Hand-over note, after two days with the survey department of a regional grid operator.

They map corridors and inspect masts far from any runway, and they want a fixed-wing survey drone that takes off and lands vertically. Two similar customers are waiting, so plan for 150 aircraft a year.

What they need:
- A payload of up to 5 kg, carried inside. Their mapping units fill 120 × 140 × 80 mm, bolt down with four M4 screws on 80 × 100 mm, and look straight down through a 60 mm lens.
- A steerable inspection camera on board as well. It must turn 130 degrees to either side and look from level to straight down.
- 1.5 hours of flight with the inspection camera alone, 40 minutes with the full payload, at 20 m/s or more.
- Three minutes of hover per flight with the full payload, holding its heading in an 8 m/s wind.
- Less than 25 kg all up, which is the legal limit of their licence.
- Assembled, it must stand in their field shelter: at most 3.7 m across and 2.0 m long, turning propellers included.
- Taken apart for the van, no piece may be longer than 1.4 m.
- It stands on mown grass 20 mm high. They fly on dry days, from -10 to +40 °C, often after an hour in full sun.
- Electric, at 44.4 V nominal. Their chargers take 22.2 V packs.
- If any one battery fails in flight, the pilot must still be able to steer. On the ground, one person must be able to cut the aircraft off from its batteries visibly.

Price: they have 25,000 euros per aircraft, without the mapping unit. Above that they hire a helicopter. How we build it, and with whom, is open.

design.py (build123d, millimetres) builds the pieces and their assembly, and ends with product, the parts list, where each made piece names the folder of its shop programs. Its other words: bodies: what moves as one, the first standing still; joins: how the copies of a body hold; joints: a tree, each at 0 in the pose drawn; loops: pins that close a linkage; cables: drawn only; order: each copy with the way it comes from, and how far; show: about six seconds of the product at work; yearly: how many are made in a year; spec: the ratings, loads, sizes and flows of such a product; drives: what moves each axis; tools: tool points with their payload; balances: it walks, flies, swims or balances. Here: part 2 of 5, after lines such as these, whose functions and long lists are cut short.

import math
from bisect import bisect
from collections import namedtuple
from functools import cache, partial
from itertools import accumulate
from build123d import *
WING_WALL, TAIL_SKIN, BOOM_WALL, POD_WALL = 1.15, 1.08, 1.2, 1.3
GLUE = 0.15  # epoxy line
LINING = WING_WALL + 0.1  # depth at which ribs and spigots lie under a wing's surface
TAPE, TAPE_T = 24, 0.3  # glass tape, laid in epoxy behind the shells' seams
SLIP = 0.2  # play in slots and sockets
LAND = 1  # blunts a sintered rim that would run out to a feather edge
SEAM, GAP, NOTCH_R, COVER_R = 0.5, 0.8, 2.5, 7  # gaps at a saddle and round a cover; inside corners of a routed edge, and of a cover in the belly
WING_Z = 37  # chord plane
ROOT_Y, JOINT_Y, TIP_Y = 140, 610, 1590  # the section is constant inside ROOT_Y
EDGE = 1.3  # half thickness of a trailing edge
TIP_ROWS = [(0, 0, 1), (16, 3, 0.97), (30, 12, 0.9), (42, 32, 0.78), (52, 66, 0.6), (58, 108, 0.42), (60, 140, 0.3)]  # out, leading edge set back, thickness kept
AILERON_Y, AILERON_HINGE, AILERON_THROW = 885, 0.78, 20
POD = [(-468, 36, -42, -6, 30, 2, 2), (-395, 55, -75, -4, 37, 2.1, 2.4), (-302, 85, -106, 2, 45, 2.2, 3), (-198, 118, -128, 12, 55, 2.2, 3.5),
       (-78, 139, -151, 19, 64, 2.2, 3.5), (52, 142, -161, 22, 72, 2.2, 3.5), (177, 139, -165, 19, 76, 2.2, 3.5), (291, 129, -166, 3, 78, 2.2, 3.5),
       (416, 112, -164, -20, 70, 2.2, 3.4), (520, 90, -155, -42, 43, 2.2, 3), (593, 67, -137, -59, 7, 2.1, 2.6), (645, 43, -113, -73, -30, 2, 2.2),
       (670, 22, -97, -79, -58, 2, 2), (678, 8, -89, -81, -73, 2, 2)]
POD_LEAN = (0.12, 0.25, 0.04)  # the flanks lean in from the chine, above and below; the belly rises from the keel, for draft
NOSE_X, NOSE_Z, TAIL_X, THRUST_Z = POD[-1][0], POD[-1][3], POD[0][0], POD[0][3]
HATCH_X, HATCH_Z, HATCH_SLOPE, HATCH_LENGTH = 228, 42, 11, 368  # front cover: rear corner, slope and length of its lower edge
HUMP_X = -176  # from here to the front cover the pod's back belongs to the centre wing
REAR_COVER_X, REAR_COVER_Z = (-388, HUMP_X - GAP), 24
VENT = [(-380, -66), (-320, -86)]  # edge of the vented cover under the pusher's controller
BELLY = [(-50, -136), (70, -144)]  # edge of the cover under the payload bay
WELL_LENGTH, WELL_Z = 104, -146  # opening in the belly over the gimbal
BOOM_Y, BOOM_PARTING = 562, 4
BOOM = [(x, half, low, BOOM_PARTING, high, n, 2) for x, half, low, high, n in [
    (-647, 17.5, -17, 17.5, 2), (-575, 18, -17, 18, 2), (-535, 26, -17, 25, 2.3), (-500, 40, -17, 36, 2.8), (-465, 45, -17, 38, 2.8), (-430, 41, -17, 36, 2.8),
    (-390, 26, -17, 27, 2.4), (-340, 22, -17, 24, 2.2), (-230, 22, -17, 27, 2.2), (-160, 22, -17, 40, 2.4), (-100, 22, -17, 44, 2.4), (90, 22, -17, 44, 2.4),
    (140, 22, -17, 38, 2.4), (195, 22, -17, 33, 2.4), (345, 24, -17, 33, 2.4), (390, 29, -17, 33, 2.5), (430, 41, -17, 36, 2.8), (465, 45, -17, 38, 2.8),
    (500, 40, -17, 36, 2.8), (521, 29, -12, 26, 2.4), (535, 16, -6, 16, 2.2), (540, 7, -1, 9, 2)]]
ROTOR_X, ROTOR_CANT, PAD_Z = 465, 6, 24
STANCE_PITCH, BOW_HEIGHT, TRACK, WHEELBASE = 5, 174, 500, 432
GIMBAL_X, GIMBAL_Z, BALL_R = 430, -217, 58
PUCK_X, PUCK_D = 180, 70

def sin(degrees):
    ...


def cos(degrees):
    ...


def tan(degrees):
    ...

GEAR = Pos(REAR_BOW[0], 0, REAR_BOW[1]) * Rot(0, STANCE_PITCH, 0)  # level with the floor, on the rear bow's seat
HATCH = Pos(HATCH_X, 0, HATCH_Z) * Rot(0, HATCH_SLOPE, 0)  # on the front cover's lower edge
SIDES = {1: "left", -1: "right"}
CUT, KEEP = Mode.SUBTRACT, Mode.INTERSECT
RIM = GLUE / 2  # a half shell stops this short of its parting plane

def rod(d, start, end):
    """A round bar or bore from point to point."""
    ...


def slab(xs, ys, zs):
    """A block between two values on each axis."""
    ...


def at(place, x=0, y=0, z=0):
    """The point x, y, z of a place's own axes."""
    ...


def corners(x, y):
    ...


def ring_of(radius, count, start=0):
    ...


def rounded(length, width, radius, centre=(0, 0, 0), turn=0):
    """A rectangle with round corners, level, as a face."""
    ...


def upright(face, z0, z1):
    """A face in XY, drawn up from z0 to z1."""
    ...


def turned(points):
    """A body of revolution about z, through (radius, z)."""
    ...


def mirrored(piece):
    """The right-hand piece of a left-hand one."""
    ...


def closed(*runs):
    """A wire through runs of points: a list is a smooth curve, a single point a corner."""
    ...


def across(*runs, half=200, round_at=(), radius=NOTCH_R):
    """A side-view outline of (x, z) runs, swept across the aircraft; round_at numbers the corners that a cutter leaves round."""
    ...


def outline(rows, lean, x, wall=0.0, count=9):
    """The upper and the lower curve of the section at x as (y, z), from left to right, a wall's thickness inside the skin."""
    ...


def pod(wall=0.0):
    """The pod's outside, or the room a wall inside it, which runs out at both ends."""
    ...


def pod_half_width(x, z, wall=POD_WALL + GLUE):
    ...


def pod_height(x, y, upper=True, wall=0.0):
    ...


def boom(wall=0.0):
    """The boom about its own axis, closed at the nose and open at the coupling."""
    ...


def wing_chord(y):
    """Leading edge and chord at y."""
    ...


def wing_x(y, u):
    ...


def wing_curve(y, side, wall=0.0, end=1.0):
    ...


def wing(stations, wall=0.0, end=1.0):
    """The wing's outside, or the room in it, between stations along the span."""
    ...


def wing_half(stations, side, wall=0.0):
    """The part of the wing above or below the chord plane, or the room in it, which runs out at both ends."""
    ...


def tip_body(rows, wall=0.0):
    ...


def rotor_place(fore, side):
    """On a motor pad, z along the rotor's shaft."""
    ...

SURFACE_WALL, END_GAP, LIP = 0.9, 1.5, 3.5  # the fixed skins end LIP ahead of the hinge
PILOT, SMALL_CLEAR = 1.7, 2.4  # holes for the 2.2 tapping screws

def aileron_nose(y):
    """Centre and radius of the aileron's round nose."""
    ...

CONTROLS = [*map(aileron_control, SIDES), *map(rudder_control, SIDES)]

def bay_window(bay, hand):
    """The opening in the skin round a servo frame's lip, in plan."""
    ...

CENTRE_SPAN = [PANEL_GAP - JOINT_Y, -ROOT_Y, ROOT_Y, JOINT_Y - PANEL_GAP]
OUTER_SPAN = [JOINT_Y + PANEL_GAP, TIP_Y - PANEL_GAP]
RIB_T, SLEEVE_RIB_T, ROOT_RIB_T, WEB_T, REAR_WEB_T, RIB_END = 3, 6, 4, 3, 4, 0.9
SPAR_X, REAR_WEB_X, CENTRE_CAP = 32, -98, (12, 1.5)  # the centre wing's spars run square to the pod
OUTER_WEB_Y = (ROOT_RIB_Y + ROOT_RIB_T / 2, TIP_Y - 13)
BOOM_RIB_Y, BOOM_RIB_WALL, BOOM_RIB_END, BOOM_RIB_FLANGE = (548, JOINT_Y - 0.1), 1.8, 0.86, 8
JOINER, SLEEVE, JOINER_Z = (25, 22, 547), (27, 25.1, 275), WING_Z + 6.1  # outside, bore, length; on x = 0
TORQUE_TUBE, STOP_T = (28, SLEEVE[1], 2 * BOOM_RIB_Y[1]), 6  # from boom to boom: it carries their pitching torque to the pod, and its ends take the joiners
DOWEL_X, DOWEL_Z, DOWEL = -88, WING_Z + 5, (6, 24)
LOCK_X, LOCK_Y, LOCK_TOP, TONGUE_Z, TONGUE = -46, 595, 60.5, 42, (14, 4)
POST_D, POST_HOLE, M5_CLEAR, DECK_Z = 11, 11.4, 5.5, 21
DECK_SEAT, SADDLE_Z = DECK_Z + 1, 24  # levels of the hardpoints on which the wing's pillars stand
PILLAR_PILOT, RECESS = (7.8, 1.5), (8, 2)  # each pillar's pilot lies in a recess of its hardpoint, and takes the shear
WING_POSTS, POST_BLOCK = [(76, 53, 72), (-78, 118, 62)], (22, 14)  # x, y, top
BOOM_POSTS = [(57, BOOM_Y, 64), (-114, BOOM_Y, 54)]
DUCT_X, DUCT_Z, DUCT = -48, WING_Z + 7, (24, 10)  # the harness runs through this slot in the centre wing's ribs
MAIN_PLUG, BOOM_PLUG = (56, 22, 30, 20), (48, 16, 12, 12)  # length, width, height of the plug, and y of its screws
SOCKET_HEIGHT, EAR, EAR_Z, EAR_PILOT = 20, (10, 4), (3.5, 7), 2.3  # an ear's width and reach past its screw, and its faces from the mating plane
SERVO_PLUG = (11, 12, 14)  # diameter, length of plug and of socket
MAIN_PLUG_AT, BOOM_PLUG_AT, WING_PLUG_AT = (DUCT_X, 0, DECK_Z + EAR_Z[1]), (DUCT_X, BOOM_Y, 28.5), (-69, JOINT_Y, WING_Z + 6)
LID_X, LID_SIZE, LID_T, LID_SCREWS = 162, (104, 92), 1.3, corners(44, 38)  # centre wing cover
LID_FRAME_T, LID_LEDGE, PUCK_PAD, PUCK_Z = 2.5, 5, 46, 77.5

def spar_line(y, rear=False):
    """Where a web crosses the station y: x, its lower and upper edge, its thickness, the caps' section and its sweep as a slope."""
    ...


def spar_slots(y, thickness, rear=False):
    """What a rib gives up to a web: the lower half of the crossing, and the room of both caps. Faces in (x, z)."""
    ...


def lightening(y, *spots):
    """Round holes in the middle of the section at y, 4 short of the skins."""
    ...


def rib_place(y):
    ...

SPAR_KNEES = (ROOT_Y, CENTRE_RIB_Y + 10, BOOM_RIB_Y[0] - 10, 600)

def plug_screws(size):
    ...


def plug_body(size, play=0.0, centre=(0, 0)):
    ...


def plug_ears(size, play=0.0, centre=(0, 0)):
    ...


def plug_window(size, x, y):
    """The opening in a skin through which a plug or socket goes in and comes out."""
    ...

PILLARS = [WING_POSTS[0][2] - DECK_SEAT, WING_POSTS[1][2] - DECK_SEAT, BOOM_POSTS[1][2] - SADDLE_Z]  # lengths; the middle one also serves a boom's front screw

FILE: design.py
def pillar_profile(length):
    """A pillar stands between a screw's head and a hardpoint, so that the screw clamps metal only."""
    r, depth = PILLAR_PILOT[0] / 2, PILLAR_PILOT[1]
    return [(r - 0.4, -depth), (r, 0.4 - depth), (r, 0), (POST_D / 2, 0), (POST_D / 2, length)]


def make_long_pillar():
    return bush(pillar_profile(PILLARS[0]), M5_CLEAR)


def make_middle_pillar():
    return bush(pillar_profile(PILLARS[1]), M5_CLEAR)


def make_short_pillar():
    return bush(pillar_profile(PILLARS[2]), M5_CLEAR)


@cache
def make_left_boom_rib():
    """The box at the centre wing's end: it takes the boom's pillars and socket, the torque tube, and the outer wing's dowel, tongue and plug."""
    y0, y1 = BOOM_RIB_Y
    outside, sides = wing([y0, y1], LINING, BOOM_RIB_END), (y0 - 1, y1 + 1)
    cheek, (_, low, high, *_) = SPAR_X - WEB_T / 2 - GLUE, spar_line(SPAR_KNEES[-1])
    along = lambda d, x, z, start: rod(d, (x, start, z), (x, y1 + 1, z))
    ledge, screws = BOOM_PLUG_AT[2] + EAR_Z[1], [(DUCT_X + x, BOOM_Y + y) for x, y in plug_screws(BOOM_PLUG)]
    with BuildPart() as part:
        add([slab((-200, 200), ys, (0, 99)) for ys in ((y0 - 1, y0 + BOOM_RIB_WALL), (y1 - BOOM_RIB_WALL, y1 + 1))])
        for ys in ((y0 - 1, y0 + BOOM_RIB_FLANGE), (y1 - BOOM_RIB_FLANGE, y1 + 1)):  # flanges stiffen both walls, and widen their bond to the skins
            add(slab((-200, SPAR_X - CENTRE_CAP[0] / 2 - 1), ys, (0, 99)) - wing((y0 - 2, y1 + 2), LINING + BOOM_RIB_WALL, RIB_END))
            add(slab((-8, 8), ys, (JOINER_Z, 99)))
        add([slab((x - 1, x + 1), sides, (0, 99)) for x, _, _ in BOOM_POSTS] + [rod(POST_D + 4, (x, y, 0), (x, y, 99)) for x, y, _ in BOOM_POSTS])
        add(slab((cheek - BOOM_RIB_WALL, cheek), sides, (low + 0.5, high - 0.5)))  # bonded on the spar, it hands over the joiner's and the boom's load
        add(slab((wing_x(y1, 0.035), 200), sides, (0, 99)) - wing(sides, LINING + 2.2, 0.5))
        add([along(TORQUE_TUBE[0] + 3.4, 0, JOINER_Z, y0 - 1), along(DOWEL[0] + 4, DOWEL_X, DOWEL_Z, y1 - 19), along(SERVO_PLUG[0] + 3, WING_PLUG_AT[0], WING_PLUG_AT[2], y1 - 10)])
        add(slab((LOCK_X - 9, LOCK_X + 9), (LOCK_Y - 10, y1 + 1), (TONGUE_Z - 2.2, TONGUE_Z + TONGUE[1] + 2)))
        add(slab((DUCT_X - 12, DUCT_X + 12), sides, (ledge, ledge + 2.5)))
        add([upright(plug_body(BOOM_PLUG, 3, (DUCT_X, BOOM_Y)), ledge, ledge + 2.5), *(rod(7, (x, y, ledge), (x, y, ledge + 5.5)) for x, y in screws)])
        add(outside, mode=KEEP)
        add(upright(Face(closed(*[(wing_x(y, 0) - LINING - 1, y) for y in sides], *[(200, y) for y in sides[::-1]])), 0, 99), mode=CUT)  # room for the skins' seam
        add(rod(POST_D - 2, (LOCK_X, LOCK_Y, TONGUE_Z + TONGUE[1] + 1), (LOCK_X, LOCK_Y, LOCK_TOP)))
        add(slab((DUCT_X - 19, DUCT_X + 19), (y0 - 3, y0 + 1), (ledge - 3, ledge + 5)))  # a bar closes the wall round the socket's inner ear
        add([rod(POST_D + SLIP, (x, y, 0), (x, y, 99)) for x, y, _ in BOOM_POSTS] + [rod(5, (LOCK_X, LOCK_Y, 35), (LOCK_X, LOCK_Y, 99))], mode=CUT)
        add([along(TORQUE_TUBE[0] + SLIP, 0, JOINER_Z, y0 - 2), along(DOWEL[0] + SLIP, DOWEL_X, DOWEL_Z, y1 - 20), along(SERVO_PLUG[0] + SLIP, WING_PLUG_AT[0], WING_PLUG_AT[2], y1 - 11)], mode=CUT)
        add(slab((LOCK_X - TONGUE[0] / 2 - SLIP, LOCK_X + TONGUE[0] / 2 + SLIP), (LOCK_Y - 8, y1 + 1), (TONGUE_Z - 0.4, TONGUE_Z + TONGUE[1])), mode=CUT)
        inboard = [*spar_slots(y0 + BOOM_RIB_WALL / 2, BOOM_RIB_WALL), rounded(DUCT[0] + 6, DUCT[1] + 1, 4, (DUCT_X - 1, DUCT_Z + 2.7))]
        add([rib_place(y0 + 2) * upright(face, -0.5, 3) for face in inboard], mode=CUT)
        add([upright(plug_body(BOOM_PLUG, SLIP, (DUCT_X, BOOM_Y)), 0, 99), upright(plug_ears(BOOM_PLUG, 0.4, (DUCT_X, BOOM_Y)), 0, ledge)], mode=CUT)
        add([rod(EAR_PILOT, (x, y, ledge), (x, y, ledge + 7)) for x, y in screws], mode=CUT)
        add([along(d, x, z, y0 - 2) for x, z, d in lightening(y1, 0.1)], mode=CUT)
    return part.part


def make_right_boom_rib():
    return mirrored(make_left_boom_rib())


def make_lock_tongue():
    """Its head bears behind the root rib; y runs outboard from the lock screw."""
    neck = OUTER_WEB_Y[0] + 0.05 - LOCK_Y
    with BuildPart() as tongue:
        with BuildSketch():
            with Locations((0, neck / 2)):
                Rectangle(TONGUE[0], neck)
            with Locations((0, neck + 3)):
                Rectangle(TONGUE[0] + 8, 6)
            Circle(TONGUE[0] / 2)
            Circle(2, mode=CUT)  # M4
        extrude(amount=TONGUE[1] / 2, both=True)
    return tongue.part


def disc(d, x, y):
    return Face(Wire.make_circle(d / 2, Plane(origin=(x, y, 0))))


def post_holes():
    return [disc(POST_HOLE, x, s * y) for s in SIDES for x, y, _ in WING_POSTS + BOOM_POSTS]


def upper_openings():
    return [*post_holes(), *(disc(POST_HOLE - 2, LOCK_X, s * LOCK_Y) for s in SIDES), rounded(*(v + 2 * SEAM for v in LID_SIZE), 8 + SEAM, (LID_X, 0))]


def lower_openings():
    return [*post_holes(), plug_window(MAIN_PLUG, DUCT_X, 0), *(plug_window(BOOM_PLUG, DUCT_X, s * BOOM_Y) for s in SIDES)]


HUMP_FRONT = HATCH_X + 9


def hump_edge():
    """In plan, the hump's front edge, which leans with the front cover's rear edge."""
    side = outline(POD, POD_LEAN, HATCH_X + 3, 0, 12)[0][3:13]
    half = [(HATCH_X - SEAM - 0.7 + (z - HATCH_Z) * tan(HATCH_SLOPE), y) for y, z in side]
    half = [(HATCH_X - SEAM - 2.1, 142), (HATCH_X - SEAM - 2, 128), *half]
    return [*half, *[(x, -y) for x, y in half[-2::-1]]]


def centre_upper_outside():
    return wing_half(CENTRE_SPAN, 1).fuse(pod() & slab((HUMP_X, HUMP_FRONT), (-200, 200), (WING_Z + RIM, 99)))


def make_centre_upper_skin():
    with BuildPart() as skin:
        add(centre_upper_outside())
        add(wing_half(CENTRE_SPAN, 1, WING_WALL), mode=CUT)
        add(pod(WING_WALL), mode=CUT)
        add(upright(Face(closed(hump_edge(), (250, -142), (250, 142))), 0, 99), mode=CUT)
        add([upright(face, 0, 99) for face in upper_openings()], mode=CUT)
    return skin.part


def make_centre_lower_skin():
    with BuildPart() as skin:
        add(wing_half(CENTRE_SPAN, -1))
        add(wing_half(CENTRE_SPAN, -1, WING_WALL), mode=CUT)
        add([upright(face, 0, 99) for face in lower_openings()], mode=CUT)
    return skin.part


def aileron_notch():
    """In plan, from the trailing edge to the hinge and out past the tip."""
    lip = lambda y: (aileron_nose(y)[0].X + LIP, y)
    return [(wing_x(AILERON_Y, 1) - 5, AILERON_Y), lip(AILERON_Y), lip(TIP_Y + 5)]


def wing_window():
    return bay_window(CONTROLS[0].frame * CONTROLS[0].bay, 1)


@cache
def outer_skin(side):
    with BuildPart() as skin:
        add(wing_half(OUTER_SPAN, side))
        add(wing_half(OUTER_SPAN, side, WING_WALL), mode=CUT)
        add(upright(Face(closed(*aileron_notch(), (-260, TIP_Y + 5))), 0, 99), mode=CUT)
        if side < 0:
            add(upright(wing_window(), 0, 99), mode=CUT)
    return skin.part


def make_left_upper_skin():
    return outer_skin(1)


def make_right_upper_skin():
    return mirrored(outer_skin(1))


def make_left_lower_skin():
    return outer_skin(-1)


def make_right_lower_skin():
    return mirrored(outer_skin(-1))


@cache
def make_left_wing_tip():
    spigot, wall = TIP_Y - 11, 1.2
    with BuildPart() as tip:
        add(tip_body(TIP_ROWS))
        add(tip_body([(1.5, 0, 1), (16, 4, 0.96), (30, 14, 0.88), (41, 34, 0.76), (49, 66, 0.6)], wall), mode=CUT)
        add(wing([spigot, TIP_Y + 1], LINING, 0.7))
        add(wing([spigot - 1, TIP_Y + 3], LINING + wall, 0.64), mode=CUT)
    return tip.part


def make_right_wing_tip():
    return mirrored(make_left_wing_tip())


def lid_seat(x, y):
    """Level of a screw's seat on the centre wing cover."""
    return round(pod_height(LID_X + x, abs(y) - 3.5) + 0.4, 1)


def make_wing_cover():
    with BuildPart() as cover:
        add(pod() & upright(rounded(*LID_SIZE, 8, (LID_X, 0)), 50, 99))
        add(rod(PUCK_PAD, (PUCK_X, 0, 60), (PUCK_X, 0, PUCK_Z)))
        add([rod(7, (LID_X + x, y, 60), (LID_X + x, y, lid_seat(x, y))) for x, y in LID_SCREWS])
        add(pod(LID_T), mode=CUT)
        add([rod(SMALL_CLEAR, (LID_X + x, y, 60), (LID_X + x, y, 99)) for x, y in LID_SCREWS] + [rod(7, (PUCK_X, 0, 60), (PUCK_X, 0, 99))], mode=CUT)
    return cover.part


def make_wing_cover_frame():
    with BuildPart() as frame:
        with BuildSketch(Plane.XY.offset(66)), Locations((LID_X, 0)):
            RectangleRounded(*(v + 2 * LID_LEDGE for v in LID_SIZE), 8 + LID_LEDGE)
            RectangleRounded(*(v - 2 * LID_LEDGE - 2 for v in LID_SIZE), 4, mode=CUT)
        extrude(amount=20)
        add(pod(LID_T + LID_FRAME_T), mode=CUT)
        add([rod(7, (LID_X + x, y, lid_seat(x, y) - 8), (LID_X + x, y, 90)) for x, y in LID_SCREWS])
        add(pod(LID_T), mode=KEEP)
        add([rod(PILOT, (LID_X + x, y, 50), (LID_X + x, y, 99)) for x, y in LID_SCREWS], mode=CUT)
    return frame.part


# ---------------------------------------------------------------- pod

PLY_T, DECK_T, GEAR_FRAME_T = 4, 6, 6  # the gear frame's top bar takes the hand's push and pull on the pack plugs
NOSE_FRAME_X, GEAR_FRAME_X, FRONT_FRAME_X, REAR_FRAME_X, TAIL_FRAME_X = 520, 267, 104, -104, -214
FLOOR_Z, FLOOR_HALF, FLOOR_TAB = -112, 77, 30  # its top
SHELF_X, SHELF_Z, SHELF_HALF = (-412, -150), -33, 55
FIREWALL_X, FIREWALL_T, FIREWALL_GAP = TAIL_X + 0.5, 3, 1  # the firewall runs as hot as the motor, and keeps clear of the shell
SEAT_END, SEAT_WALL, SEAT_SCREWS, SEAT_BOSS, SMALL_COUNTERSINK = -402, 1.5, ring_of(28, 4, 45), 9, 6.9
SILL_RIM, SILL_OPENING, HATCH_FRAME_T = 15, (28, 340), 3
BIG_POINT, SMALL_POINT = (8.9, 6, 13, 3, 5), (5.9, 4, 9, 2, 3)  # threaded hardpoints: shank, its length, flange, its height, thread
DECK_POINT = (11.9, DECK_SEAT - DECK_Z + DECK_T, 18, 4)
HATCH_SCREWS, HATCH_TONGUE = [(16, s * 78) for s in SIDES], (20, 8, 30)  # the tongue's length under the cover and under the nose, and its width
REAR_SCREWS = [(x, s * y) for x, y in ((-223, 84), (-362, 28)) for s in SIDES]
COVER_POST_D, HATCH_POST, REAR_POST, M3_CLEAR, M4_CLEAR = 8, 29, 16, 3.4, 4.5
CRUISE_PACK, LIFT_PACK, PACK_PAD = (132, 76, 88), (165, 64, 52), (62, 44, 2)  # foam pads keep the packs apart and give them room to swell
CRUISE_X = (10, 144)  # so placed, the packs balance the aircraft at 30% of the mean chord
LIFT_X = CRUISE_X[1] + (CRUISE_PACK[0] + LIFT_PACK[0]) / 2 + PACK_PAD[2]
STOP_X, GATE_X = CRUISE_X[0] - (CRUISE_PACK[0] + PLY_T) / 2, LIFT_X + LIFT_PACK[0] / 2 + PACK_PAD[2]  # the packs lie between a stop and a gate
RAIL, RAIL_RAMP, STRAP_X, STRAP, STRAP_NOTCH = 14, (215, 250, 5), 302, (20, 1.2), 3
TOP_RAIL, SIDE_RAIL = (64, FLOOR_Z + CRUISE_PACK[2] + 0.5), (FLOOR_HALF + 0.5, -80)  # (y, z) of the edges between which the cruise packs slide
STOP_TABS, GATE_KEYS, TAB = (-45, 45), (-30, 30), 20
GATE, GATE_T, GATE_BOSS, GATE_SCREWS = (30, 132, 40), 2.5, 14, [(10, s * 55) for s in SIDES]
CORD, CORD_Y, CLEAT_X = 3, (14, 8), 6.5  # pull cords of the rear and the front cruise packs; the front ones are cleated in the gate
PAYLOAD_X, LENS_HOLE, PAYLOAD_SCREWS = CRUISE_X[0], 70, corners(40, 50)  # the payload takes the place of the two rear cruise packs
BELLY_POSTS = [(PAYLOAD_X + s * 48, 0) for s in SIDES]
FLOOR_POINTS = BELLY_POSTS + [(GATE_X + x, y) for x, y in GATE_SCREWS]
CRUISE_PLUG, LIFT_PLUG, PLUG_NOSE = (21, 11, 18, 22), (34, 17, 25, 28), 10  # XT90 and QS8: width, height, length of socket and of plug
CRUISE_OUTLET, LIFT_OUTLET = (58, 14, 5.5), (58, 17, 7.5)  # where the leads leave a pack's top: x, width, height
BAR_Z, SOCKET_Z, SOCKET_FLANGE, MAINS_Z = -14, 8, 2, 1  # the packs are plugged into the gear frame's top bar, under the front cover
LIFT_SOCKET_Y, CRUISE_SOCKET_Y, PAYLOAD_SOCKET_Y = 22, (48, 80), -104  # the rear cruise packs take the inner sockets
BOARD, BOARD_TOP, BOARD_Y, BOARD_Z, BOARD_HOLES = (70, 125, 1.6), 55, 40, -34, [(s * 31, y) for s in (1, -1) for y in (10, -64)]
BOARD_PADS = {"in+": (-22, 32), "out+": (22, 32), "in-": (-9, 18), "out-": (9, 18)}
BOARD_PLUGS, SERVO_FEED_Z = {"autopilot": (0, -63), "servos": (-17, -63), "aux": (16, -63)}, (-62, -76)
TRAY_X, TRAY, PAD = -262, (76, 96, 2), (14, 8)
AUTOPILOT, RADIO, PUSHER_ESC, PUSHER_ESC_X = (66, 46, 22), (54, 32, 13), (84, 42, 22), -358
AUTOPILOT_Y, RADIO_Y, PUSHER_TIES = 18, -26, (PUSHER_ESC_X - 26, PUSHER_ESC_X + 26)
VENT_POSTS = [(-350, s * 27) for s in SIDES]
GIMBAL_SCREWS, DOUBLER_T, NECK_HOLE = corners(27, 27), 1.5, 98
CONTROLLER, CONTROLLER_X, AIRSPEED, AIRSPEED_Z = (36, 36, 9), 494, (12, 40, 26), -53
VIDEO, VIDEO_X, FLOOR_SLOTS_Y, COAX_HOLES = (36, 48, 16), 498, 40, [(470, s * 11) for s in SIDES]
ANTENNA, VIDEO_ANTENNA_X, RADIO_ANTENNA = (50, 12, 1.5), 345, (-67, -60)
STATIC_PORT, STATIC_D, STATIC_HOLE = (560, -62), 6, 6.1  # x, z on each flank
KEEL_TAPES, NOSE_TAPE = [(-318, -217), (-145, -52), (72, 197), (271, 376), (484, 660)], (608, 660)  # between openings and doublers
BOW_T, BOW_WIDTH, BOW_SHOULDER, BOW_SLOPE, FOOT_R = 6, 36, 114, 59, 4
BOW_BEND = 48  # inner radius of the rolled shoulders and feet; the hard alloy takes no tighter bend
BOW_CHAMFER = 0.4  # on every cut edge of the outline
BOW_SCREWS, GEAR_PAD_WIDTH, DOUBLER_TOP = corners(10, 32), 88, 22
DOUBLER_REACH, DOUBLER_FLOOR, SKIRT = 46, 2.5, 20  # a gear doubler's block, and the thin skirt round its three free sides
SKIRT_LEAN = 35  # the skirt's side edges stand square to the rising belly
PITOT_D, PITOT_SHANK, PITOT_REACH, PITOT_TAIL = 4, 9.6, 20, NOSE_X - NOSE_FRAME_X + 12
PUSHER_BOLTS = ring_of(15, 4, 45)


def hatch_xz(x, z):
    spot = at(HATCH, x, 0, z)
    return spot.X, spot.Z


def back_line():
    """In side view, from the nose aft: the edge under the front cover, the wing saddle and the edge under the rear cover."""
    saddle, front, low = [(x, z - 0.3) for x, _, z in wing_curve(0, -1, -SEAM)], HATCH_LENGTH + GAP, REAR_COVER_Z - GAP
    return [hatch_xz(front, 48), hatch_xz(front, -GAP), hatch_xz(0, -GAP), (HATCH_X - 1, saddle[0][1]), saddle, (HUMP_X, saddle[-1][1]), (HUMP_X, low),
            (REAR_COVER_X[0] - GAP, low), (REAR_COVER_X[0] - GAP, 50)]


def well_line():
    return [(GIMBAL_X - WELL_LENGTH / 2, -180), (GIMBAL_X - WELL_LENGTH / 2, WELL_Z), (GIMBAL_X + WELL_LENGTH / 2, WELL_Z), (GIMBAL_X + WELL_LENGTH / 2, -180)]


def cover_line(edge, gap=0.0):
    """In side view, the outline of a cover in the belly."""
    (x0, z0), (x1, z1) = edge
    return [(x0 - gap, z0 - 29), (x0 - gap, z0 + gap), (x1 + gap, z1 + gap), (x1 + gap, z1 - 29)]


def static_place(side):
    """On the pod's flank, z along its normal."""
    x, z = STATIC_PORT
    half = lambda dx, dz: pod_half_width(x + dx, z + dz, 0)
    return Plane(origin=(x, side * half(0, 0), z), z_dir=(half(-2, 0) - half(2, 0), 4 * side, half(0, -2) - half(0, 2))).location


def pod_side(side):
    return pod() & slab((-500, 700), (side * RIM, side * 200), (-200, 100))


def bow_holes(side):
    return [GEAR * Pos(x0 + x, y, 0) for x0 in (0, WHEELBASE) for x, y in BOW_SCREWS if y * side > 0]


@cache
def make_left_pod_half():
    with BuildPart() as half:
        add(pod_side(1))
        add(pod(POD_WALL), mode=CUT)
        add([across(*back_line(), (-388, 120), (600, 120), round_at=(1, 3, 6, 7)), across(*well_line(), round_at=(1, 2)), *(across(*cover_line(edge, GAP), round_at=(1, 2), radius=COVER_R) for edge in (VENT, BELLY))], mode=CUT)
        add([rod(6, at(spot, z=-2), at(spot, z=20)) for spot in bow_holes(1)], mode=CUT)
        add(static_place(1) * rod(STATIC_HOLE, (0, 0, 2), (0, 0, -4)), mode=CUT)
    return half.part


def make_right_pod_half():
    return mirrored(make_left_pod_half())


def pod_lining(box, thickness):
    """What lies in the box of a layer that is bonded inside the pod's shell."""
    with BuildPart() as lining:
        add(pod(POD_WALL + GLUE) & box)
        add(pod(POD_WALL + GLUE + thickness), mode=CUT)
    return lining.part


def seam_tape(span, levels=(-200, NOSE_Z)):
    return pod_lining(slab(span, (-TAPE / 2, TAPE / 2), levels), TAPE_T)


def hatch_outside():
    return (HATCH.inverse() * pod()) & slab((0, HATCH_LENGTH), (-200, 200), (0, 120))


def make_front_cover():
    with BuildPart() as cover:
        add(hatch_outside())
        add(HATCH.inverse() * pod(POD_WALL), mode=CUT)
        add([upright(disc(COVER_POST_D + SLIP, *spot), -1, 99) for spot in HATCH_SCREWS], mode=CUT)
    return cover.part


def make_cover_tongue():
    """Hooks the front cover under the nose's skin."""
    under_cover, under_nose, width = HATCH_TONGUE
    return pod_lining(HATCH * slab((HATCH_LENGTH - under_cover, HATCH_LENGTH + under_nose), (-width / 2, width / 2), (10, 99)), 2)


def rear_cover_outside():
    return pod() & slab(REAR_COVER_X, (-200, 200), (REAR_COVER_Z, 99))


def make_rear_cover():
    with BuildPart() as cover:
        add(rear_cover_outside())
        add(pod(POD_WALL), mode=CUT)
        add([upright(disc(COVER_POST_D + SLIP, *spot), 0, 99) for spot in REAR_SCREWS], mode=CUT)
    return cover.part


def belly_cover(edge, posts, level):
    """A cover in the belly, with hollow posts that are screwed to hardpoints at that level."""
    with BuildPart() as cover:
        add(pod() & across(*cover_line(edge), round_at=(1, 2), radius=COVER_R))
        add(pod(POD_WALL), mode=CUT)
        add([rod(9, (x, y, -180), (x, y, level)) & pod(0.5) for x, y in posts])
        for x, y in posts:
            add([rod(6.5, (x, y, -180), (x, y, level - 4)), rod(M3_CLEAR, (x, y, -180), (x, y, 0))], mode=CUT)
    return cover.part


def make_vent_cover():
    with BuildPart() as cover:
        add(belly_cover(VENT, VENT_POSTS, SHELF_Z - PLY_T))
        add([upright(rounded(44, 3.5, 1.5, (VENT_POSTS[0][0], 6.5 * k)), -120, -50) for k in range(-2, 3)], mode=CUT)
    return cover.part


def make_payload_cover():
    """Comes off for a payload that looks down."""
    return belly_cover(BELLY, BELLY_POSTS, FLOOR_Z - PLY_T - SMALL_POINT[3])


def frame_face(x, thickness):
    """A frame's outline in (y, z), taken on its smaller face."""
    above, below = outline(POD, POD_LEAN, x + math.copysign(thickness / 2, x - 50), POD_WALL + GLUE)
    return Face(closed(above, below[::-1]))


def frame(x, top, openings, holes=(), thickness=PLY_T):
    """A plywood frame, cut off at the level top; openings are (width, lower edge, upper edge, corner radius, y)."""
    with BuildPart() as part:
        with BuildSketch():
            add(frame_face(x, thickness))
            with Locations((0, top)):
                Rectangle(400, 200, align=(Align.CENTER, Align.MIN), mode=CUT)
            for width, low, high, radius, y in openings:
                with Locations((y, (low + high) / 2)):
                    RectangleRounded(width, high - low, radius, mode=CUT) if radius else Rectangle(width, high - low, mode=CUT)
            for y, z, d in holes:
                with Locations((y, z)):
                    Circle(d / 2, mode=CUT)
        extrude(amount=thickness / 2, both=True)
    return part.part


def frame_place(x):
    return Plane.YZ.offset(x).location


def under_sill(x, thickness=PLY_T):
    return HATCH_Z - (x + thickness / 2 - HATCH_X) * tan(HATCH_SLOPE) - PLY_T / cos(HATCH_SLOPE) - 0.05


FLOOR_SLOT = (2 * FLOOR_TAB + SLIP, FLOOR_Z - PLY_T - 0.1, FLOOR_Z + 0.1, 0, 0)
BAY_WIDTH = 2 * FLOOR_HALF + 3
RAIL_NOTCHES = [notch for s in SIDES for notch in ((PLY_T + SLIP, TOP_RAIL[1] - 1, TOP_RAIL[1] + RAIL + 0.1, 0, s * TOP_RAIL[0]),
                                                   (RAIL + SLIP, SIDE_RAIL[1] - PLY_T / 2 - 0.1, SIDE_RAIL[1] + PLY_T / 2 + 0.1, 0, s * (SIDE_RAIL[0] + RAIL / 2)))]
SOCKETS = [(size, s * y) for size, y in ((LIFT_PLUG, LIFT_SOCKET_Y), *((CRUISE_PLUG, y) for y in CRUISE_SOCKET_Y)) for s in SIDES]


def keel_notch(x):
    """Lets the keel's tape and water pass under a frame."""
    return 2 * TAPE, -200, pod_height(x, 0, False, POD_WALL) + 3, 0, 0


def make_nose_frame():
    return frame(NOSE_FRAME_X, under_sill(NOSE_FRAME_X), [FLOOR_SLOT, keel_notch(NOSE_FRAME_X), (70, -141, -124, 8, 0), *[(36, -100, -42, 10, s * 46) for s in SIDES]], [(0, NOSE_Z, PITOT_D + SLIP)])


def make_gear_frame():
    sockets = [(size[1] + SLIP, SOCKET_Z - (size[0] + SLIP) / 2, SOCKET_Z + (size[0] + SLIP) / 2, 0, y) for size, y in SOCKETS]
    openings = [(BAY_WIDTH, FLOOR_Z - PLY_T, -40, 0, 0), (2 * FLOOR_HALF + 48, -68, BAR_Z, 10, 0), (60, -141, -125, 7, 0), *RAIL_NOTCHES, *sockets]
    return frame(GEAR_FRAME_X, under_sill(GEAR_FRAME_X, GEAR_FRAME_T), openings, [(PAYLOAD_SOCKET_Y, SOCKET_Z, SERVO_PLUG[0] + SLIP)], GEAR_FRAME_T)


def make_front_frame():
    openings = [(BAY_WIDTH, FLOOR_Z - PLY_T, -40, 0, 0), (2 * FLOOR_HALF + 62, -64, BAR_Z, 10, 0), (90, -148, -127, 10, 0), keel_notch(FRONT_FRAME_X), *RAIL_NOTCHES]
    return frame(FRONT_FRAME_X, DECK_Z - DECK_T, openings, [(y, MAINS_Z, 12) for y in (*(y for _, y in SOCKETS), PAYLOAD_SOCKET_Y)])


def make_pack_stop():
    """Stands in the floor behind the cruise packs, and is tied forward by the four rails."""
    side, top = SIDE_RAIL[0] + RAIL, TOP_RAIL[1] + RAIL
    half = [(FLOOR_HALF, FLOOR_Z), (side + 4, SIDE_RAIL[1] - 8), (side + 4, SIDE_RAIL[1] + 8), (TOP_RAIL[0] + 8, top), (TOP_RAIL[0] - 8, top), (TOP_RAIL[0] - 8, TOP_RAIL[1] - 4)]
    with BuildPart() as stop:
        with BuildSketch():
            Polygon(*half, *[(-y, z) for y, z in half[::-1]], align=None)
            with Locations(*[(y, FLOOR_Z - PLY_T / 2) for y in STOP_TABS]):
                Rectangle(TAB, PLY_T)
            for width, low, high, _, y in RAIL_NOTCHES:
                with Locations((y, (low + high) / 2)):
                    Rectangle(width, high - low, mode=CUT)
            with Locations(*[(s * 35, FLOOR_Z + 42) for s in SIDES]):
                RectangleRounded(56, 56, 14, mode=CUT)
        extrude(amount=PLY_T / 2, both=True)
    return stop.part


def make_pack_rail():
    """Its guiding edge lies on y = 0 and falls back at the front, to lead the packs in."""
    aft, fore, (start, end, lift) = STOP_X - PLY_T / 2, GEAR_FRAME_X + GEAR_FRAME_T / 2, RAIL_RAMP
    with BuildPart() as rail:
        with BuildSketch():
            Polygon((aft, 0), (start, 0), (end, lift), (fore, lift), (fore, RAIL), (aft, RAIL), align=None)
        extrude(amount=PLY_T / 2, both=True)
    return rail.part


def make_pack_gate():
    """Stands on the floor ahead of the lift packs: two keys take their push, two screws hold it down. Two slots in its top flange take the knotted cords of the front cruise packs."""
    foot, width, height = GATE
    with BuildPart() as gate:
        add([slab((0, GATE_T), (-width / 2, width / 2), (0, height)), slab((0, 12), (-width / 2, width / 2), (height - GATE_T, height))])
        for x, y in GATE_SCREWS:
            add([slab((0, foot), (y - 11, y + 11), (0, GATE_T)), rod(COVER_POST_D, (x, y, 0), (x, y, GATE_BOSS))])
            for edge in (y - 11, y + 11 - GATE_T):
                add(Pos(0, edge + GATE_T / 2) * across((0, 0), (foot, 0), (foot, GATE_T), (12, height), (0, height), half=GATE_T / 2))
        add([slab((0, 6), (-width / 2, width / 2), (0, GATE_T)), *(slab((0, PLY_T), (y - TAB / 2, y + TAB / 2), (0.5 - PLY_T, 0)) for y in GATE_KEYS)])
        add([rod(M3_CLEAR, (x, y, -1), (x, y, GATE_BOSS)) for x, y in GATE_SCREWS], mode=CUT)
        add([rod(2 * COVER_POST_D - 4, (x, y, GATE_BOSS), (x, y, height)) for x, y in GATE_SCREWS], mode=CUT)
        add([rod(22, (-1, y, height / 2), (GATE_T, y, height / 2)) for y in (-28, 0, 28)], mode=CUT)
        with BuildSketch(Plane.XY.offset(height)), Locations(*[(CLEAT_X + CORD, s * CORD_Y[1]) for s in SIDES]):
            SlotCenterToCenter(2 * CORD, CORD + SLIP)
        extrude(amount=-GATE_T, mode=CUT)
    return gate.part


def board_place(side):
    """Upright behind the rear frame, its parts facing aft; the lift board is on the left."""
    return Plane(origin=(REAR_FRAME_X - PLY_T / 2 - SMALL_POINT[3], side * BOARD_Y, BOARD_Z), x_dir=(0, -1, 0), z_dir=(-1, 0, 0)).location


def make_rear_frame():
    points = [(p.Y, p.Z, SMALL_POINT[0] + 0.1) for s in SIDES for p in (at(board_place(s), *h) for h in BOARD_HOLES)]
    openings = [FLOOR_SLOT, keel_notch(REAR_FRAME_X), (146, -19.5, 7, 5, 0), *[(44, -102, -14, 6, s * BOARD_Y) for s in SIDES], *[(24, -42, 4, 10, s * 98) for s in SIDES]]
    return frame(REAR_FRAME_X, DECK_Z - DECK_T, openings, points + [(0, z, 8) for z in SERVO_FEED_Z])

def make_tail_frame():
    openings = [(2 * SHELF_HALF + SLIP, SHELF_Z - PLY_T, 0, 0, 0), (160, SHELF_Z + 2, 8, 12, 0), (110, -98, -48, 18, 0)]
    return frame(TAIL_FRAME_X, REAR_COVER_Z - PLY_T, openings)


def make_firewall():
    with BuildPart() as wall:
        with BuildSketch():
            add(Face(closed(*[c[::s] for c, s in zip(outline(POD, POD_LEAN, FIREWALL_X, POD_WALL + FIREWALL_GAP), (1, -1))])))
            with Locations((0, THRUST_Z)):
                Circle(7, mode=CUT)
                with Locations(*PUSHER_BOLTS):
                    Circle(M4_CLEAR / 2, mode=CUT)
                with PolarLocations(LEAD_Y, 4):
                    Circle(LEAD_HOLE / 2, mode=CUT)
        extrude(amount=FIREWALL_T)
        with Locations(Pos(0, THRUST_Z) * Rot(180, 0, 0)), Locations(*SEAT_SCREWS):
            CounterSinkHole(M3_CLEAR / 2, SMALL_COUNTERSINK / 2, FIREWALL_T + 1, 90)
    return wall.part


def make_firewall_seat():
    """Lines the pod's tail and holds the shelf's end. The thrust presses the firewall on its four bosses, which are all that the hot metal touches."""
    face = FIREWALL_X + FIREWALL_T
    axis = Pos(face, 0, THRUST_Z)
    with BuildPart() as seat:
        add(slab((face + 2, SEAT_END), (-80, 80), (-100, 60)))
        add(pod(POD_WALL + GLUE + SEAT_WALL), mode=CUT)
        for y, z in SEAT_SCREWS:
            r, spoke = math.hypot(y, z), axis * Rot(math.degrees(math.atan2(-y, z)), 0, 0)
            add([spoke * rod(SEAT_BOSS, (0, 0, r), (SEAT_BOSS, 0, r)), spoke * across((2, r), (SEAT_BOSS, r), (34, 50), (2, 50), half=SEAT_BOSS / 2 - 1)])
        add([slab((SHELF_X[0] - 2, SEAT_END), (s * 36, s * 80), (SHELF_Z - PLY_T - 2, SHELF_Z + 2)) for s in SIDES])
        add(pod(POD_WALL + GLUE), mode=KEEP)
        add(slab((SHELF_X[0] - 0.1, SEAT_END), (-80, 80), (SHELF_Z - PLY_T - 0.1, SHELF_Z + 0.1)), mode=CUT)
        add([axis * rod(4, (0, y, z), (7, y, z)) for y, z in SEAT_SCREWS], mode=CUT)  # for M3 inserts
    return seat.part


def plan_face(place, x0, x1, z0, z1, inset=0.0, wall=POD_WALL + GLUE):
    """The outline of a plate that lies between z0 and z1 of a place's axes and meets the pod's inside."""
    half = lambda x: min(pod_half_width((p := at(place, x, 0, z)).X, p.Z, wall) for z in (z0, z1)) - inset
    edge = [(x, half(x)) for x in (x0 + (x1 - x0) * k / 14 for k in range(15))]
    return Face(closed(edge, [(x, -y) for x, y in edge[::-1]]))


def make_battery_floor():
    x0, x1 = REAR_FRAME_X + PLY_T / 2, NOSE_FRAME_X - PLY_T / 2
    half = [(x0 - PLY_T, FLOOR_TAB), (x0, FLOOR_TAB), (x0, FLOOR_HALF), (400, FLOOR_HALF), (x1, 58), (x1, FLOOR_TAB), (x1 + PLY_T, FLOOR_TAB)]
    with BuildPart() as floor:
        with BuildSketch():
            Polygon(*[(x, -y) for x, y in half], *half[::-1], align=None)
            for x, length in ((-83, 24), (146, 56), (224, 64), (340, 46)):
                with Locations((x, 38), (x, -38)):
                    RectangleRounded(length, 52, 10, mode=CUT)
            with Locations(*[(STOP_X, y) for y in STOP_TABS], *[(GATE_X + PLY_T / 2, y) for y in GATE_KEYS]):
                Rectangle(PLY_T + SLIP, TAB + SLIP, mode=CUT)
            with Locations(*[(STRAP_X, s * FLOOR_HALF) for s in SIDES]):
                Rectangle(STRAP[0] + 2, 2 * STRAP_NOTCH, mode=CUT)
            with Locations((PAYLOAD_X, 0)):
                Circle(LENS_HOLE / 2, mode=CUT)
                with Locations(*PAYLOAD_SCREWS):
                    Circle(M4_CLEAR / 2, mode=CUT)
            with Locations(*FLOOR_POINTS):
                Circle(SMALL_POINT[0] / 2 + 0.05, mode=CUT)
            with Locations((GIMBAL_X, 0)):
                Circle(16, mode=CUT)
                with Locations(*GIMBAL_SCREWS):
                    Circle(M3_CLEAR / 2, mode=CUT)
            with Locations(*COAX_HOLES):
                Circle(4, mode=CUT)
            with Locations(*[(VIDEO_X, s * FLOOR_SLOTS_Y) for s in SIDES]):
                SlotOverall(24, 12, mode=CUT)
        extrude(amount=-PLY_T)
    return floor.part


def make_wing_deck():
    with BuildPart() as deck:
        with BuildSketch():
            add(plan_face(Pos(), REAR_FRAME_X - PLY_T / 2, FRONT_FRAME_X + PLY_T / 2, DECK_Z - DECK_T, DECK_Z))
            with Locations((23, 0)):
                RectangleRounded(66, 232, 16, mode=CUT)
            with Locations(*[(DUCT_X - 3, s * 66) for s in SIDES]):
                RectangleRounded(60, 68, 12, mode=CUT)
            with Locations((81, 0), *[(81, s * 98) for s in SIDES]):
                RectangleRounded(24, 48, 10, mode=CUT)
            with Locations(*[(x, s * y) for x, y, _ in WING_POSTS for s in SIDES]):
                Circle(DECK_POINT[0] / 2 + 0.05, mode=CUT)
            add(plug_body(MAIN_PLUG, SLIP, (DUCT_X, 0)), mode=CUT)
            with Locations((DUCT_X, 0)), Locations(*plug_screws(MAIN_PLUG)):
                Circle(EAR_PILOT / 2, mode=CUT)
        extrude(amount=-DECK_T)
    return deck.part


def make_shelf():
    x0, x1 = SHELF_X
    with BuildPart() as shelf:
        with BuildSketch():
            add(plan_face(Pos(), x0, x1, SHELF_Z - PLY_T, SHELF_Z, 0.3))
            Rectangle(1000, 2 * SHELF_HALF, mode=KEEP)
            with Locations((PUSHER_ESC_X, 0)):
                RectangleRounded(PUSHER_ESC[0] - 20, PUSHER_ESC[1] - 12, 6, mode=CUT)
            with Locations(*[(x, s * (PUSHER_ESC[1] / 2 + 1.2)) for x in PUSHER_TIES for s in SIDES]):
                Rectangle(5.5, 3, mode=CUT)
            with Locations((TRAY_X, 0)):
                RectangleRounded(64, 50, 10, mode=CUT)
            with Locations((-182, 0)):
                RectangleRounded(40, 80, 10, mode=CUT)
            with Locations(*VENT_POSTS):
                Circle(SMALL_POINT[0] / 2 + 0.05, mode=CUT)
        extrude(amount=-PLY_T)
    return shelf.part


def hatch_plate(length, z0, z1, hole):
    """A flat ring under or in the front cover, its rim shaped to the skin."""
    with BuildPart() as plate:
        add((HATCH.inverse() * pod(POD_WALL + GLUE)) & slab((2, length), (-200, 200), (z0, z1)))
        add(upright(plan_face(HATCH, *SILL_OPENING, z0, z1, SILL_RIM), -9, 9), mode=CUT)
        add([upright(disc(hole, *spot), -9, 9) for spot in HATCH_SCREWS], mode=CUT)
    return plate.part


def make_front_sill():
    return hatch_plate(HATCH_LENGTH + 12, -PLY_T, 0, SMALL_POINT[0] + SLIP)


def make_cover_frame():
    return hatch_plate(HATCH_LENGTH - 2, 0, HATCH_FRAME_T, COVER_POST_D + SLIP)


def make_rear_sill():
    levels = (REAR_COVER_Z - PLY_T, REAR_COVER_Z)
    with BuildPart() as sill:
        add(pod(POD_WALL + GLUE) & slab((REAR_COVER_X[0] - 10, REAR_COVER_X[1] - 2), (-200, 200), (levels[0] + LAND, levels[1])))
        extrude(sill.faces().sort_by(Axis.Z)[0], amount=LAND)
        with BuildSketch():
            add(plan_face(Pos(), REAR_SCREWS[2][0] + 10, REAR_SCREWS[0][0] - 10, *levels, SILL_RIM))
            with Locations((-198, 0)):
                RectangleRounded(24, 190, 8)
            with Locations(*REAR_SCREWS):
                Circle((SMALL_POINT[0] + SLIP) / 2)
        extrude(amount=REAR_COVER_Z + 1, mode=CUT)
    return sill.part


def make_gimbal_doubler():
    """A tray that closes the well round the gimbal's neck."""
    reach = lambda half: (GIMBAL_X - half, GIMBAL_X + half)
    with BuildPart() as doubler:
        add(pod(POD_WALL + GLUE) & slab(reach(WELL_LENGTH / 2 + 8), (-200, 200), (WELL_Z, WELL_Z + 8)))
        add(pod(POD_WALL + GLUE + DOUBLER_T) & slab(reach(WELL_LENGTH), (-200, 200), (WELL_Z + DOUBLER_T, 0)), mode=CUT)
        add(upright(disc(NECK_HOLE, GIMBAL_X, 0), WELL_Z - 1, 0), mode=CUT)
    return doubler.part


def make_avionics_tray():
    with BuildPart() as tray:
        with BuildSketch():
            RectangleRounded(*TRAY[:2], 6)
            with Locations((0, AUTOPILOT_Y), (0, RADIO_Y)):
                SlotOverall(40, 16, mode=CUT)
        extrude(amount=TRAY[2])
    return tray.part


def bush(profile, bore):
    """A turned piece with a hole through it; the profile is its outside as (radius, z)."""
    with BuildPart() as part:
        with BuildSketch(Plane.XZ):
            add(Face(closed((bore / 2, profile[0][1]), *profile, (bore / 2, profile[-1][1]))))
        revolve(axis=Axis.Z)
    return part.part


def flanged(shank, length, flange, height):
    """The outside of a flanged bush whose flange stands on z = 0."""
    return [(shank / 2 - 0.4, -length), (shank / 2, 0.4 - length), (shank / 2, 0), (flange / 2, 0), (flange / 2, height)]


def post_profile(length):
    return [(COVER_POST_D / 2 - 0.4, 0), (COVER_POST_D / 2, 0.4), (COVER_POST_D / 2, length)]


def make_large_hardpoint():
    return bush(flanged(*BIG_POINT[:4]), BIG_POINT[4])


def make_deck_hardpoint():
    """Its shank stands through the deck, and has a recess for a pillar's pilot."""
    end, r = -DECK_POINT[1], RECESS[0] / 2
    with BuildPart() as point:
        add(bush(flanged(*DECK_POINT), 5))  # M5
        add(turned([(0, end), (r + 0.3, end), (r, end + 0.3), (r, end + RECESS[1]), (0, end + RECESS[1])]), mode=CUT)
    return point.part


def make_small_hardpoint():
    return bush(flanged(*SMALL_POINT[:4]), SMALL_POINT[4])


def make_long_post():
    return bush(post_profile(HATCH_POST), M3_CLEAR)


def make_short_post():
    return bush(post_profile(REAR_POST), M3_CLEAR)


BOW_FOOT = BOW_SHOULDER + (BOW_HEIGHT - BOW_T) / tan(BOW_SLOPE)


def bow_section():
    """The bent strip as seen from ahead; its seat is at 0."""
    mitre = BOW_T / 2 * tan(BOW_SLOPE / 2)
    side = lambda s: [(BOW_SHOULDER + s * mitre, (s - 1) * BOW_T / 2), (BOW_FOOT + s * mitre, (s + 1) * BOW_T / 2 - BOW_HEIGHT), (TRACK / 2, (s + 1) * BOW_T / 2 - BOW_HEIGHT)]
    whole = lambda points: [(-y, z) for y, z in points[::-1]] + points
    with BuildSketch() as section:
        add(Face(closed(*whole(side(1)), *whole(side(-1))[::-1])))
        for s, k in ((1, 0), (-1, 0), (1, 1), (-1, 1)):
            radius = BOW_BEND + BOW_T * (s * (1 - 2 * k) > 0)
            fillet([v for v in section.vertices() if math.dist((abs(v.X), v.Y), side(s)[k]) < 0.01], radius)
    return section.sketch


def make_leg_bow():
    """Its seat is z = 0."""
    at_toes = lambda edges: [e for e in edges if abs(e.center().Y) > TRACK / 2 - 0.1]
    with BuildPart() as bow:
        extrude(Plane.YZ * bow_section(), amount=BOW_WIDTH / 2, both=True)
        fillet(at_toes(bow.edges().filter_by(Axis.Z)), FOOT_R)
        chamfer(at_toes(bow.edges().filter_by(Axis.X)), BOW_CHAMFER)  # runs on round both faces
        add([rod(M5_CLEAR, (x, y, 1), (x, y, -9)) for x, y in BOW_SCREWS], mode=CUT)
    return bow.part


def gear_pad(x):
    """Fills the wedge between a bow's flat seat and the belly."""
    with BuildPart() as pad:
        add(upright(rounded(BOW_WIDTH, GEAR_PAD_WIDTH, 4), 0, 16))
        add((GEAR * Pos(x, 0, 0)).inverse() * pod(-GLUE), mode=CUT)
        add([rod(M5_CLEAR, (a, b, -1), (a, b, 20)) for a, b in BOW_SCREWS], mode=CUT)
    return pad.part


def gear_doubler(x, frame_face_x):
    """Spreads a bow's load into the belly and the frame that it butts on. Its skirt eases the step from the stiff block to the thin shell."""
    own = (GEAR * Pos(x, 0, 0)).inverse()
    reach, size = math.copysign(DOUBLER_REACH, at(GEAR, x).X - frame_face_x), 2 * (DOUBLER_REACH + SKIRT)
    butt, levels = frame_face_x + reach / 460, (-190, -90)
    rims = [rounded(size, size - 2 * rise * tan(SKIRT_LEAN), SKIRT, (frame_face_x, 0, at(GEAR, x).Z + DOUBLER_TOP + rise)).outer_wire() for rise in (-30, 20)]
    skirt = Solid.make_loft(rims, ruled=True) & slab((butt, butt + 2 * reach), (-size, size), levels)
    with BuildPart() as doubler:
        add(own * slab((butt, frame_face_x + reach), (-DOUBLER_REACH, DOUBLER_REACH), levels))
        add(slab((-40, 40), (-60, 60), (DOUBLER_TOP, 99)), mode=CUT)
        add(own * (skirt - pod(POD_WALL + DOUBLER_FLOOR)))
        add(own * pod(POD_WALL + GLUE), mode=KEEP)
        add(upright(rounded(34, 46, 6), 0, 30) & (own * pod(POD_WALL + DOUBLER_FLOOR)), mode=CUT)
        for a, b in BOW_SCREWS:
            add([rod(M5_CLEAR, (a, b, -1), (a, b, 30)), rod(BIG_POINT[0] + SLIP, (a, b, DOUBLER_TOP - BIG_POINT[1] - SLIP), (a, b, 30))], mode=CUT)
    return doubler.part


def make_rear_gear_pad():
    return gear_pad(0)


def make_front_gear_pad():
    return gear_pad(WHEELBASE)


def make_rear_gear_doubler():
    return gear_doubler(0, TAIL_FRAME_X + PLY_T / 2)


def make_front_gear_doubler():
    return gear_doubler(WHEELBASE, GEAR_FRAME_X - GEAR_FRAME_T / 2)


def make_power_board():
    with BuildPart() as board:
        with BuildSketch():
            with Locations((0, BOARD_TOP - BOARD[1] / 2)):
                Rectangle(*BOARD[:2])
            with Locations(*BOARD_HOLES):
                Circle(1.6, mode=CUT)
            with Locations(*BOARD_PADS.values()):
                Circle(2.2, mode=CUT)
        extrude(amount=BOARD[2])
    return board.part


# ---------------------------------------------------------------- booms

BOOM_TUBE, BOOM_TUBE_X, TUBE_PORT_X = (25, 23), (-645, 498), -90
PAD_HALF, PAD_RAMP = 36, 42  # a motor pad is flat so far, and then rises into the boom
BRACKET_T, BRACKET_ARM, BRACKET_NECK, BRACKET_X, WINDOW = 8, (59, 5), 18, 26, 63.5  # two brackets carry each motor plate
PLATE, PLATE_T, PLATE_SCREWS, MOTOR_BOLTS, LEAD_Y, LEAD_HOLE = 66, 5, corners(BRACKET_X, BRACKET_X), ring_of(16, 4, 45), 23, 10
COUNTERSINK = 9.2
CRADLE_X, DRAIN_X, DRAIN = (172, 0, -290), (ROTOR_X, -ROTOR_X, -595), 5
CRADLE_BED, CRADLE_LAND = 1, 3  # elastic sealant lies between a cradle and the tube; three lands set its thickness and centre the shell
LAP, LAP_T, LAP_X = 12, 0.5, (-610, 520)  # strips inside both seams of a boom's shell
POINT_RING, POINT_BORE, POINT_LENGTH, LEAD_IN = 29.6, BOOM_TUBE[0] + SLIP, 16, 0.5
CROSS_PIN, PIN_HOLE, SOCKET_PIN_X = (3, 28), 2.98, -628  # a level pin through the tube places and clocks each fitting that is bonded on it
PIN_X = [*(x for x, _, _ in BOOM_POSTS), *(fore * (ROTOR_X + s * BRACKET_X) for fore in (1, -1) for s in (-1, 1)), SOCKET_PIN_X]
LIFT_ESC, LIFT_ESC_X, TIE, TIE_X = (60, 26, 12), {1: 322, -1: 232}, (4, 1), 18
# ABS insulates, so each controller is bonded on a cooler. Its two fins stand just out of the belly in the downwash, and the motors draw air in at their slots
COOLER, COOLER_T, FIN, FIN_SLOT = (56, 30.6), 1, (76, 15, 32), 4  # a fin's length, and the depths at which it begins and ends
ESC_Z = BOOM_TUBE[0] / 2 + COOLER_T
FUSES_X, FUSES_Y, FUSES_Z = (70, 108), (-6, 18), (13.4, 21.4)  # both controllers' fuses lie on the tube, between the signal leads and the shell; y runs outboard
# Coupling, from the boom's end aft. Thread M36 x 1.5.
COUPLING_X, SOCKET_D, SOCKET_SLEEVE, SOCKET_BODY, THREAD_D, THREAD_L = BOOM[0][0] - 0.3, 32, (28.5, 34), 33, 36, 12
FACE_X = COUPLING_X - SOCKET_BODY - THREAD_L  # where socket and plug meet
SPIGOT, FLANGE, SHANK, KEY_R, KEY, KEY_DEPTH, KEY_HOLE = (20, 20), (33.5, 3), (26.9, 30), 14, (3, 8), 7.5, 3.1
COLLAR_D, COLLAR_FRONT, COLLAR_BACK, COLLAR_END_D, RELIEF = 41, 13, 15, 35, (THREAD_D + 0.5, 4)
TAIL_TUBE = (30, 27, 220)
RING_CORD, RING_GROOVE, RING_Z = 1.5, (32.4, 2), 7  # an O-ring, squeezed by a fifth, drags on the tail tube and keeps the collar from shaking loose


def boom_hollows(side, wall=0.0):
    """What the wing saddle and the two canted motor pads take from the boom's back."""
    inboard, drop = BOOM_Y - 22, SEAM + wall
    lead, chord = wing_chord(inboard)
    under = [(x, z) for x, _, z in wing_curve(inboard, -1, -drop)][3:]
    front, back = (lead + SEAM + 1.5 + 0.8 * wall, WING_Z - 4 - 0.6 * wall), (wing_x(BOOM_Y + 22, 1) - 4 - 0.4 * wall, WING_Z - EDGE - SEAM - 0.9 * wall)
    saddle = across((lead + drop + 6, 60), front, under, back, (-195 - 1.3 * wall, 60), half=60)
    pads = []
    for fore in (1, -1):
        flat, ramp = PAD_HALF + wall * 0.2, PAD_HALF + PAD_RAMP + wall * 0.2
        pad = across((fore * 90, 30), (fore * 90, -wall), (-fore * flat, -wall), (-fore * ramp, 14 - wall), (-fore * ramp, 30), half=70)
        pads.append(Pos(0, -side * BOOM_Y, 0) * rotor_place(fore, side) * pad)
    return [saddle, *pads]


def boom_half(upper):
    return boom() & slab((-700, 600), (-60, 60), (BOOM_PARTING + upper * RIM, upper * 60))


def boom_back(side):
    return boom_half(1).cut(*boom_hollows(side))


def boom_openings(side):
    windows = [rounded(WINDOW, WINDOW, 3.5, (fore * ROTOR_X, side * PAD_Z * sin(ROTOR_CANT))) for fore in (1, -1)]
    return [*windows, *(rounded(POINT_LENGTH + 2, POST_D + 2, 2, (x, 0)) for x, _, _ in BOOM_POSTS), plug_window(BOOM_PLUG, DUCT_X, 0)]


def belly_openings():
    slots = [rounded(FIN[0] + 4, FIN_SLOT, FIN_SLOT / 2 - 0.2, (x, s * (COOLER[1] - COOLER_T) / 2)) for x in LIFT_ESC_X.values() for s in SIDES]
    return [*slots, *(disc(DRAIN, x, 0) for x in DRAIN_X)]


@cache
def make_left_boom_back():
    with BuildPart() as shell:
        add(boom_back(1))
        add(boom(BOOM_WALL).cut(*boom_hollows(1, BOOM_WALL)), mode=CUT)
        add([upright(face, 0, 60) for face in boom_openings(1)], mode=CUT)
    return shell.part


def make_right_boom_back():
    return mirrored(make_left_boom_back())


def make_boom_belly():
    with BuildPart() as shell:
        add(boom_half(-1))
        add(boom(BOOM_WALL), mode=CUT)
        add([upright(face, -40, 0) for face in belly_openings()], mode=CUT)
    return shell.part


@cache
def make_left_lap_strip():
    with BuildPart() as strip:
        add(boom(BOOM_WALL + GLUE) & slab(LAP_X, (0, 60), (BOOM_PARTING - LAP / 2, BOOM_PARTING + LAP / 2)))
        add(boom(BOOM_WALL + GLUE + LAP_T), mode=CUT)
    return strip.part
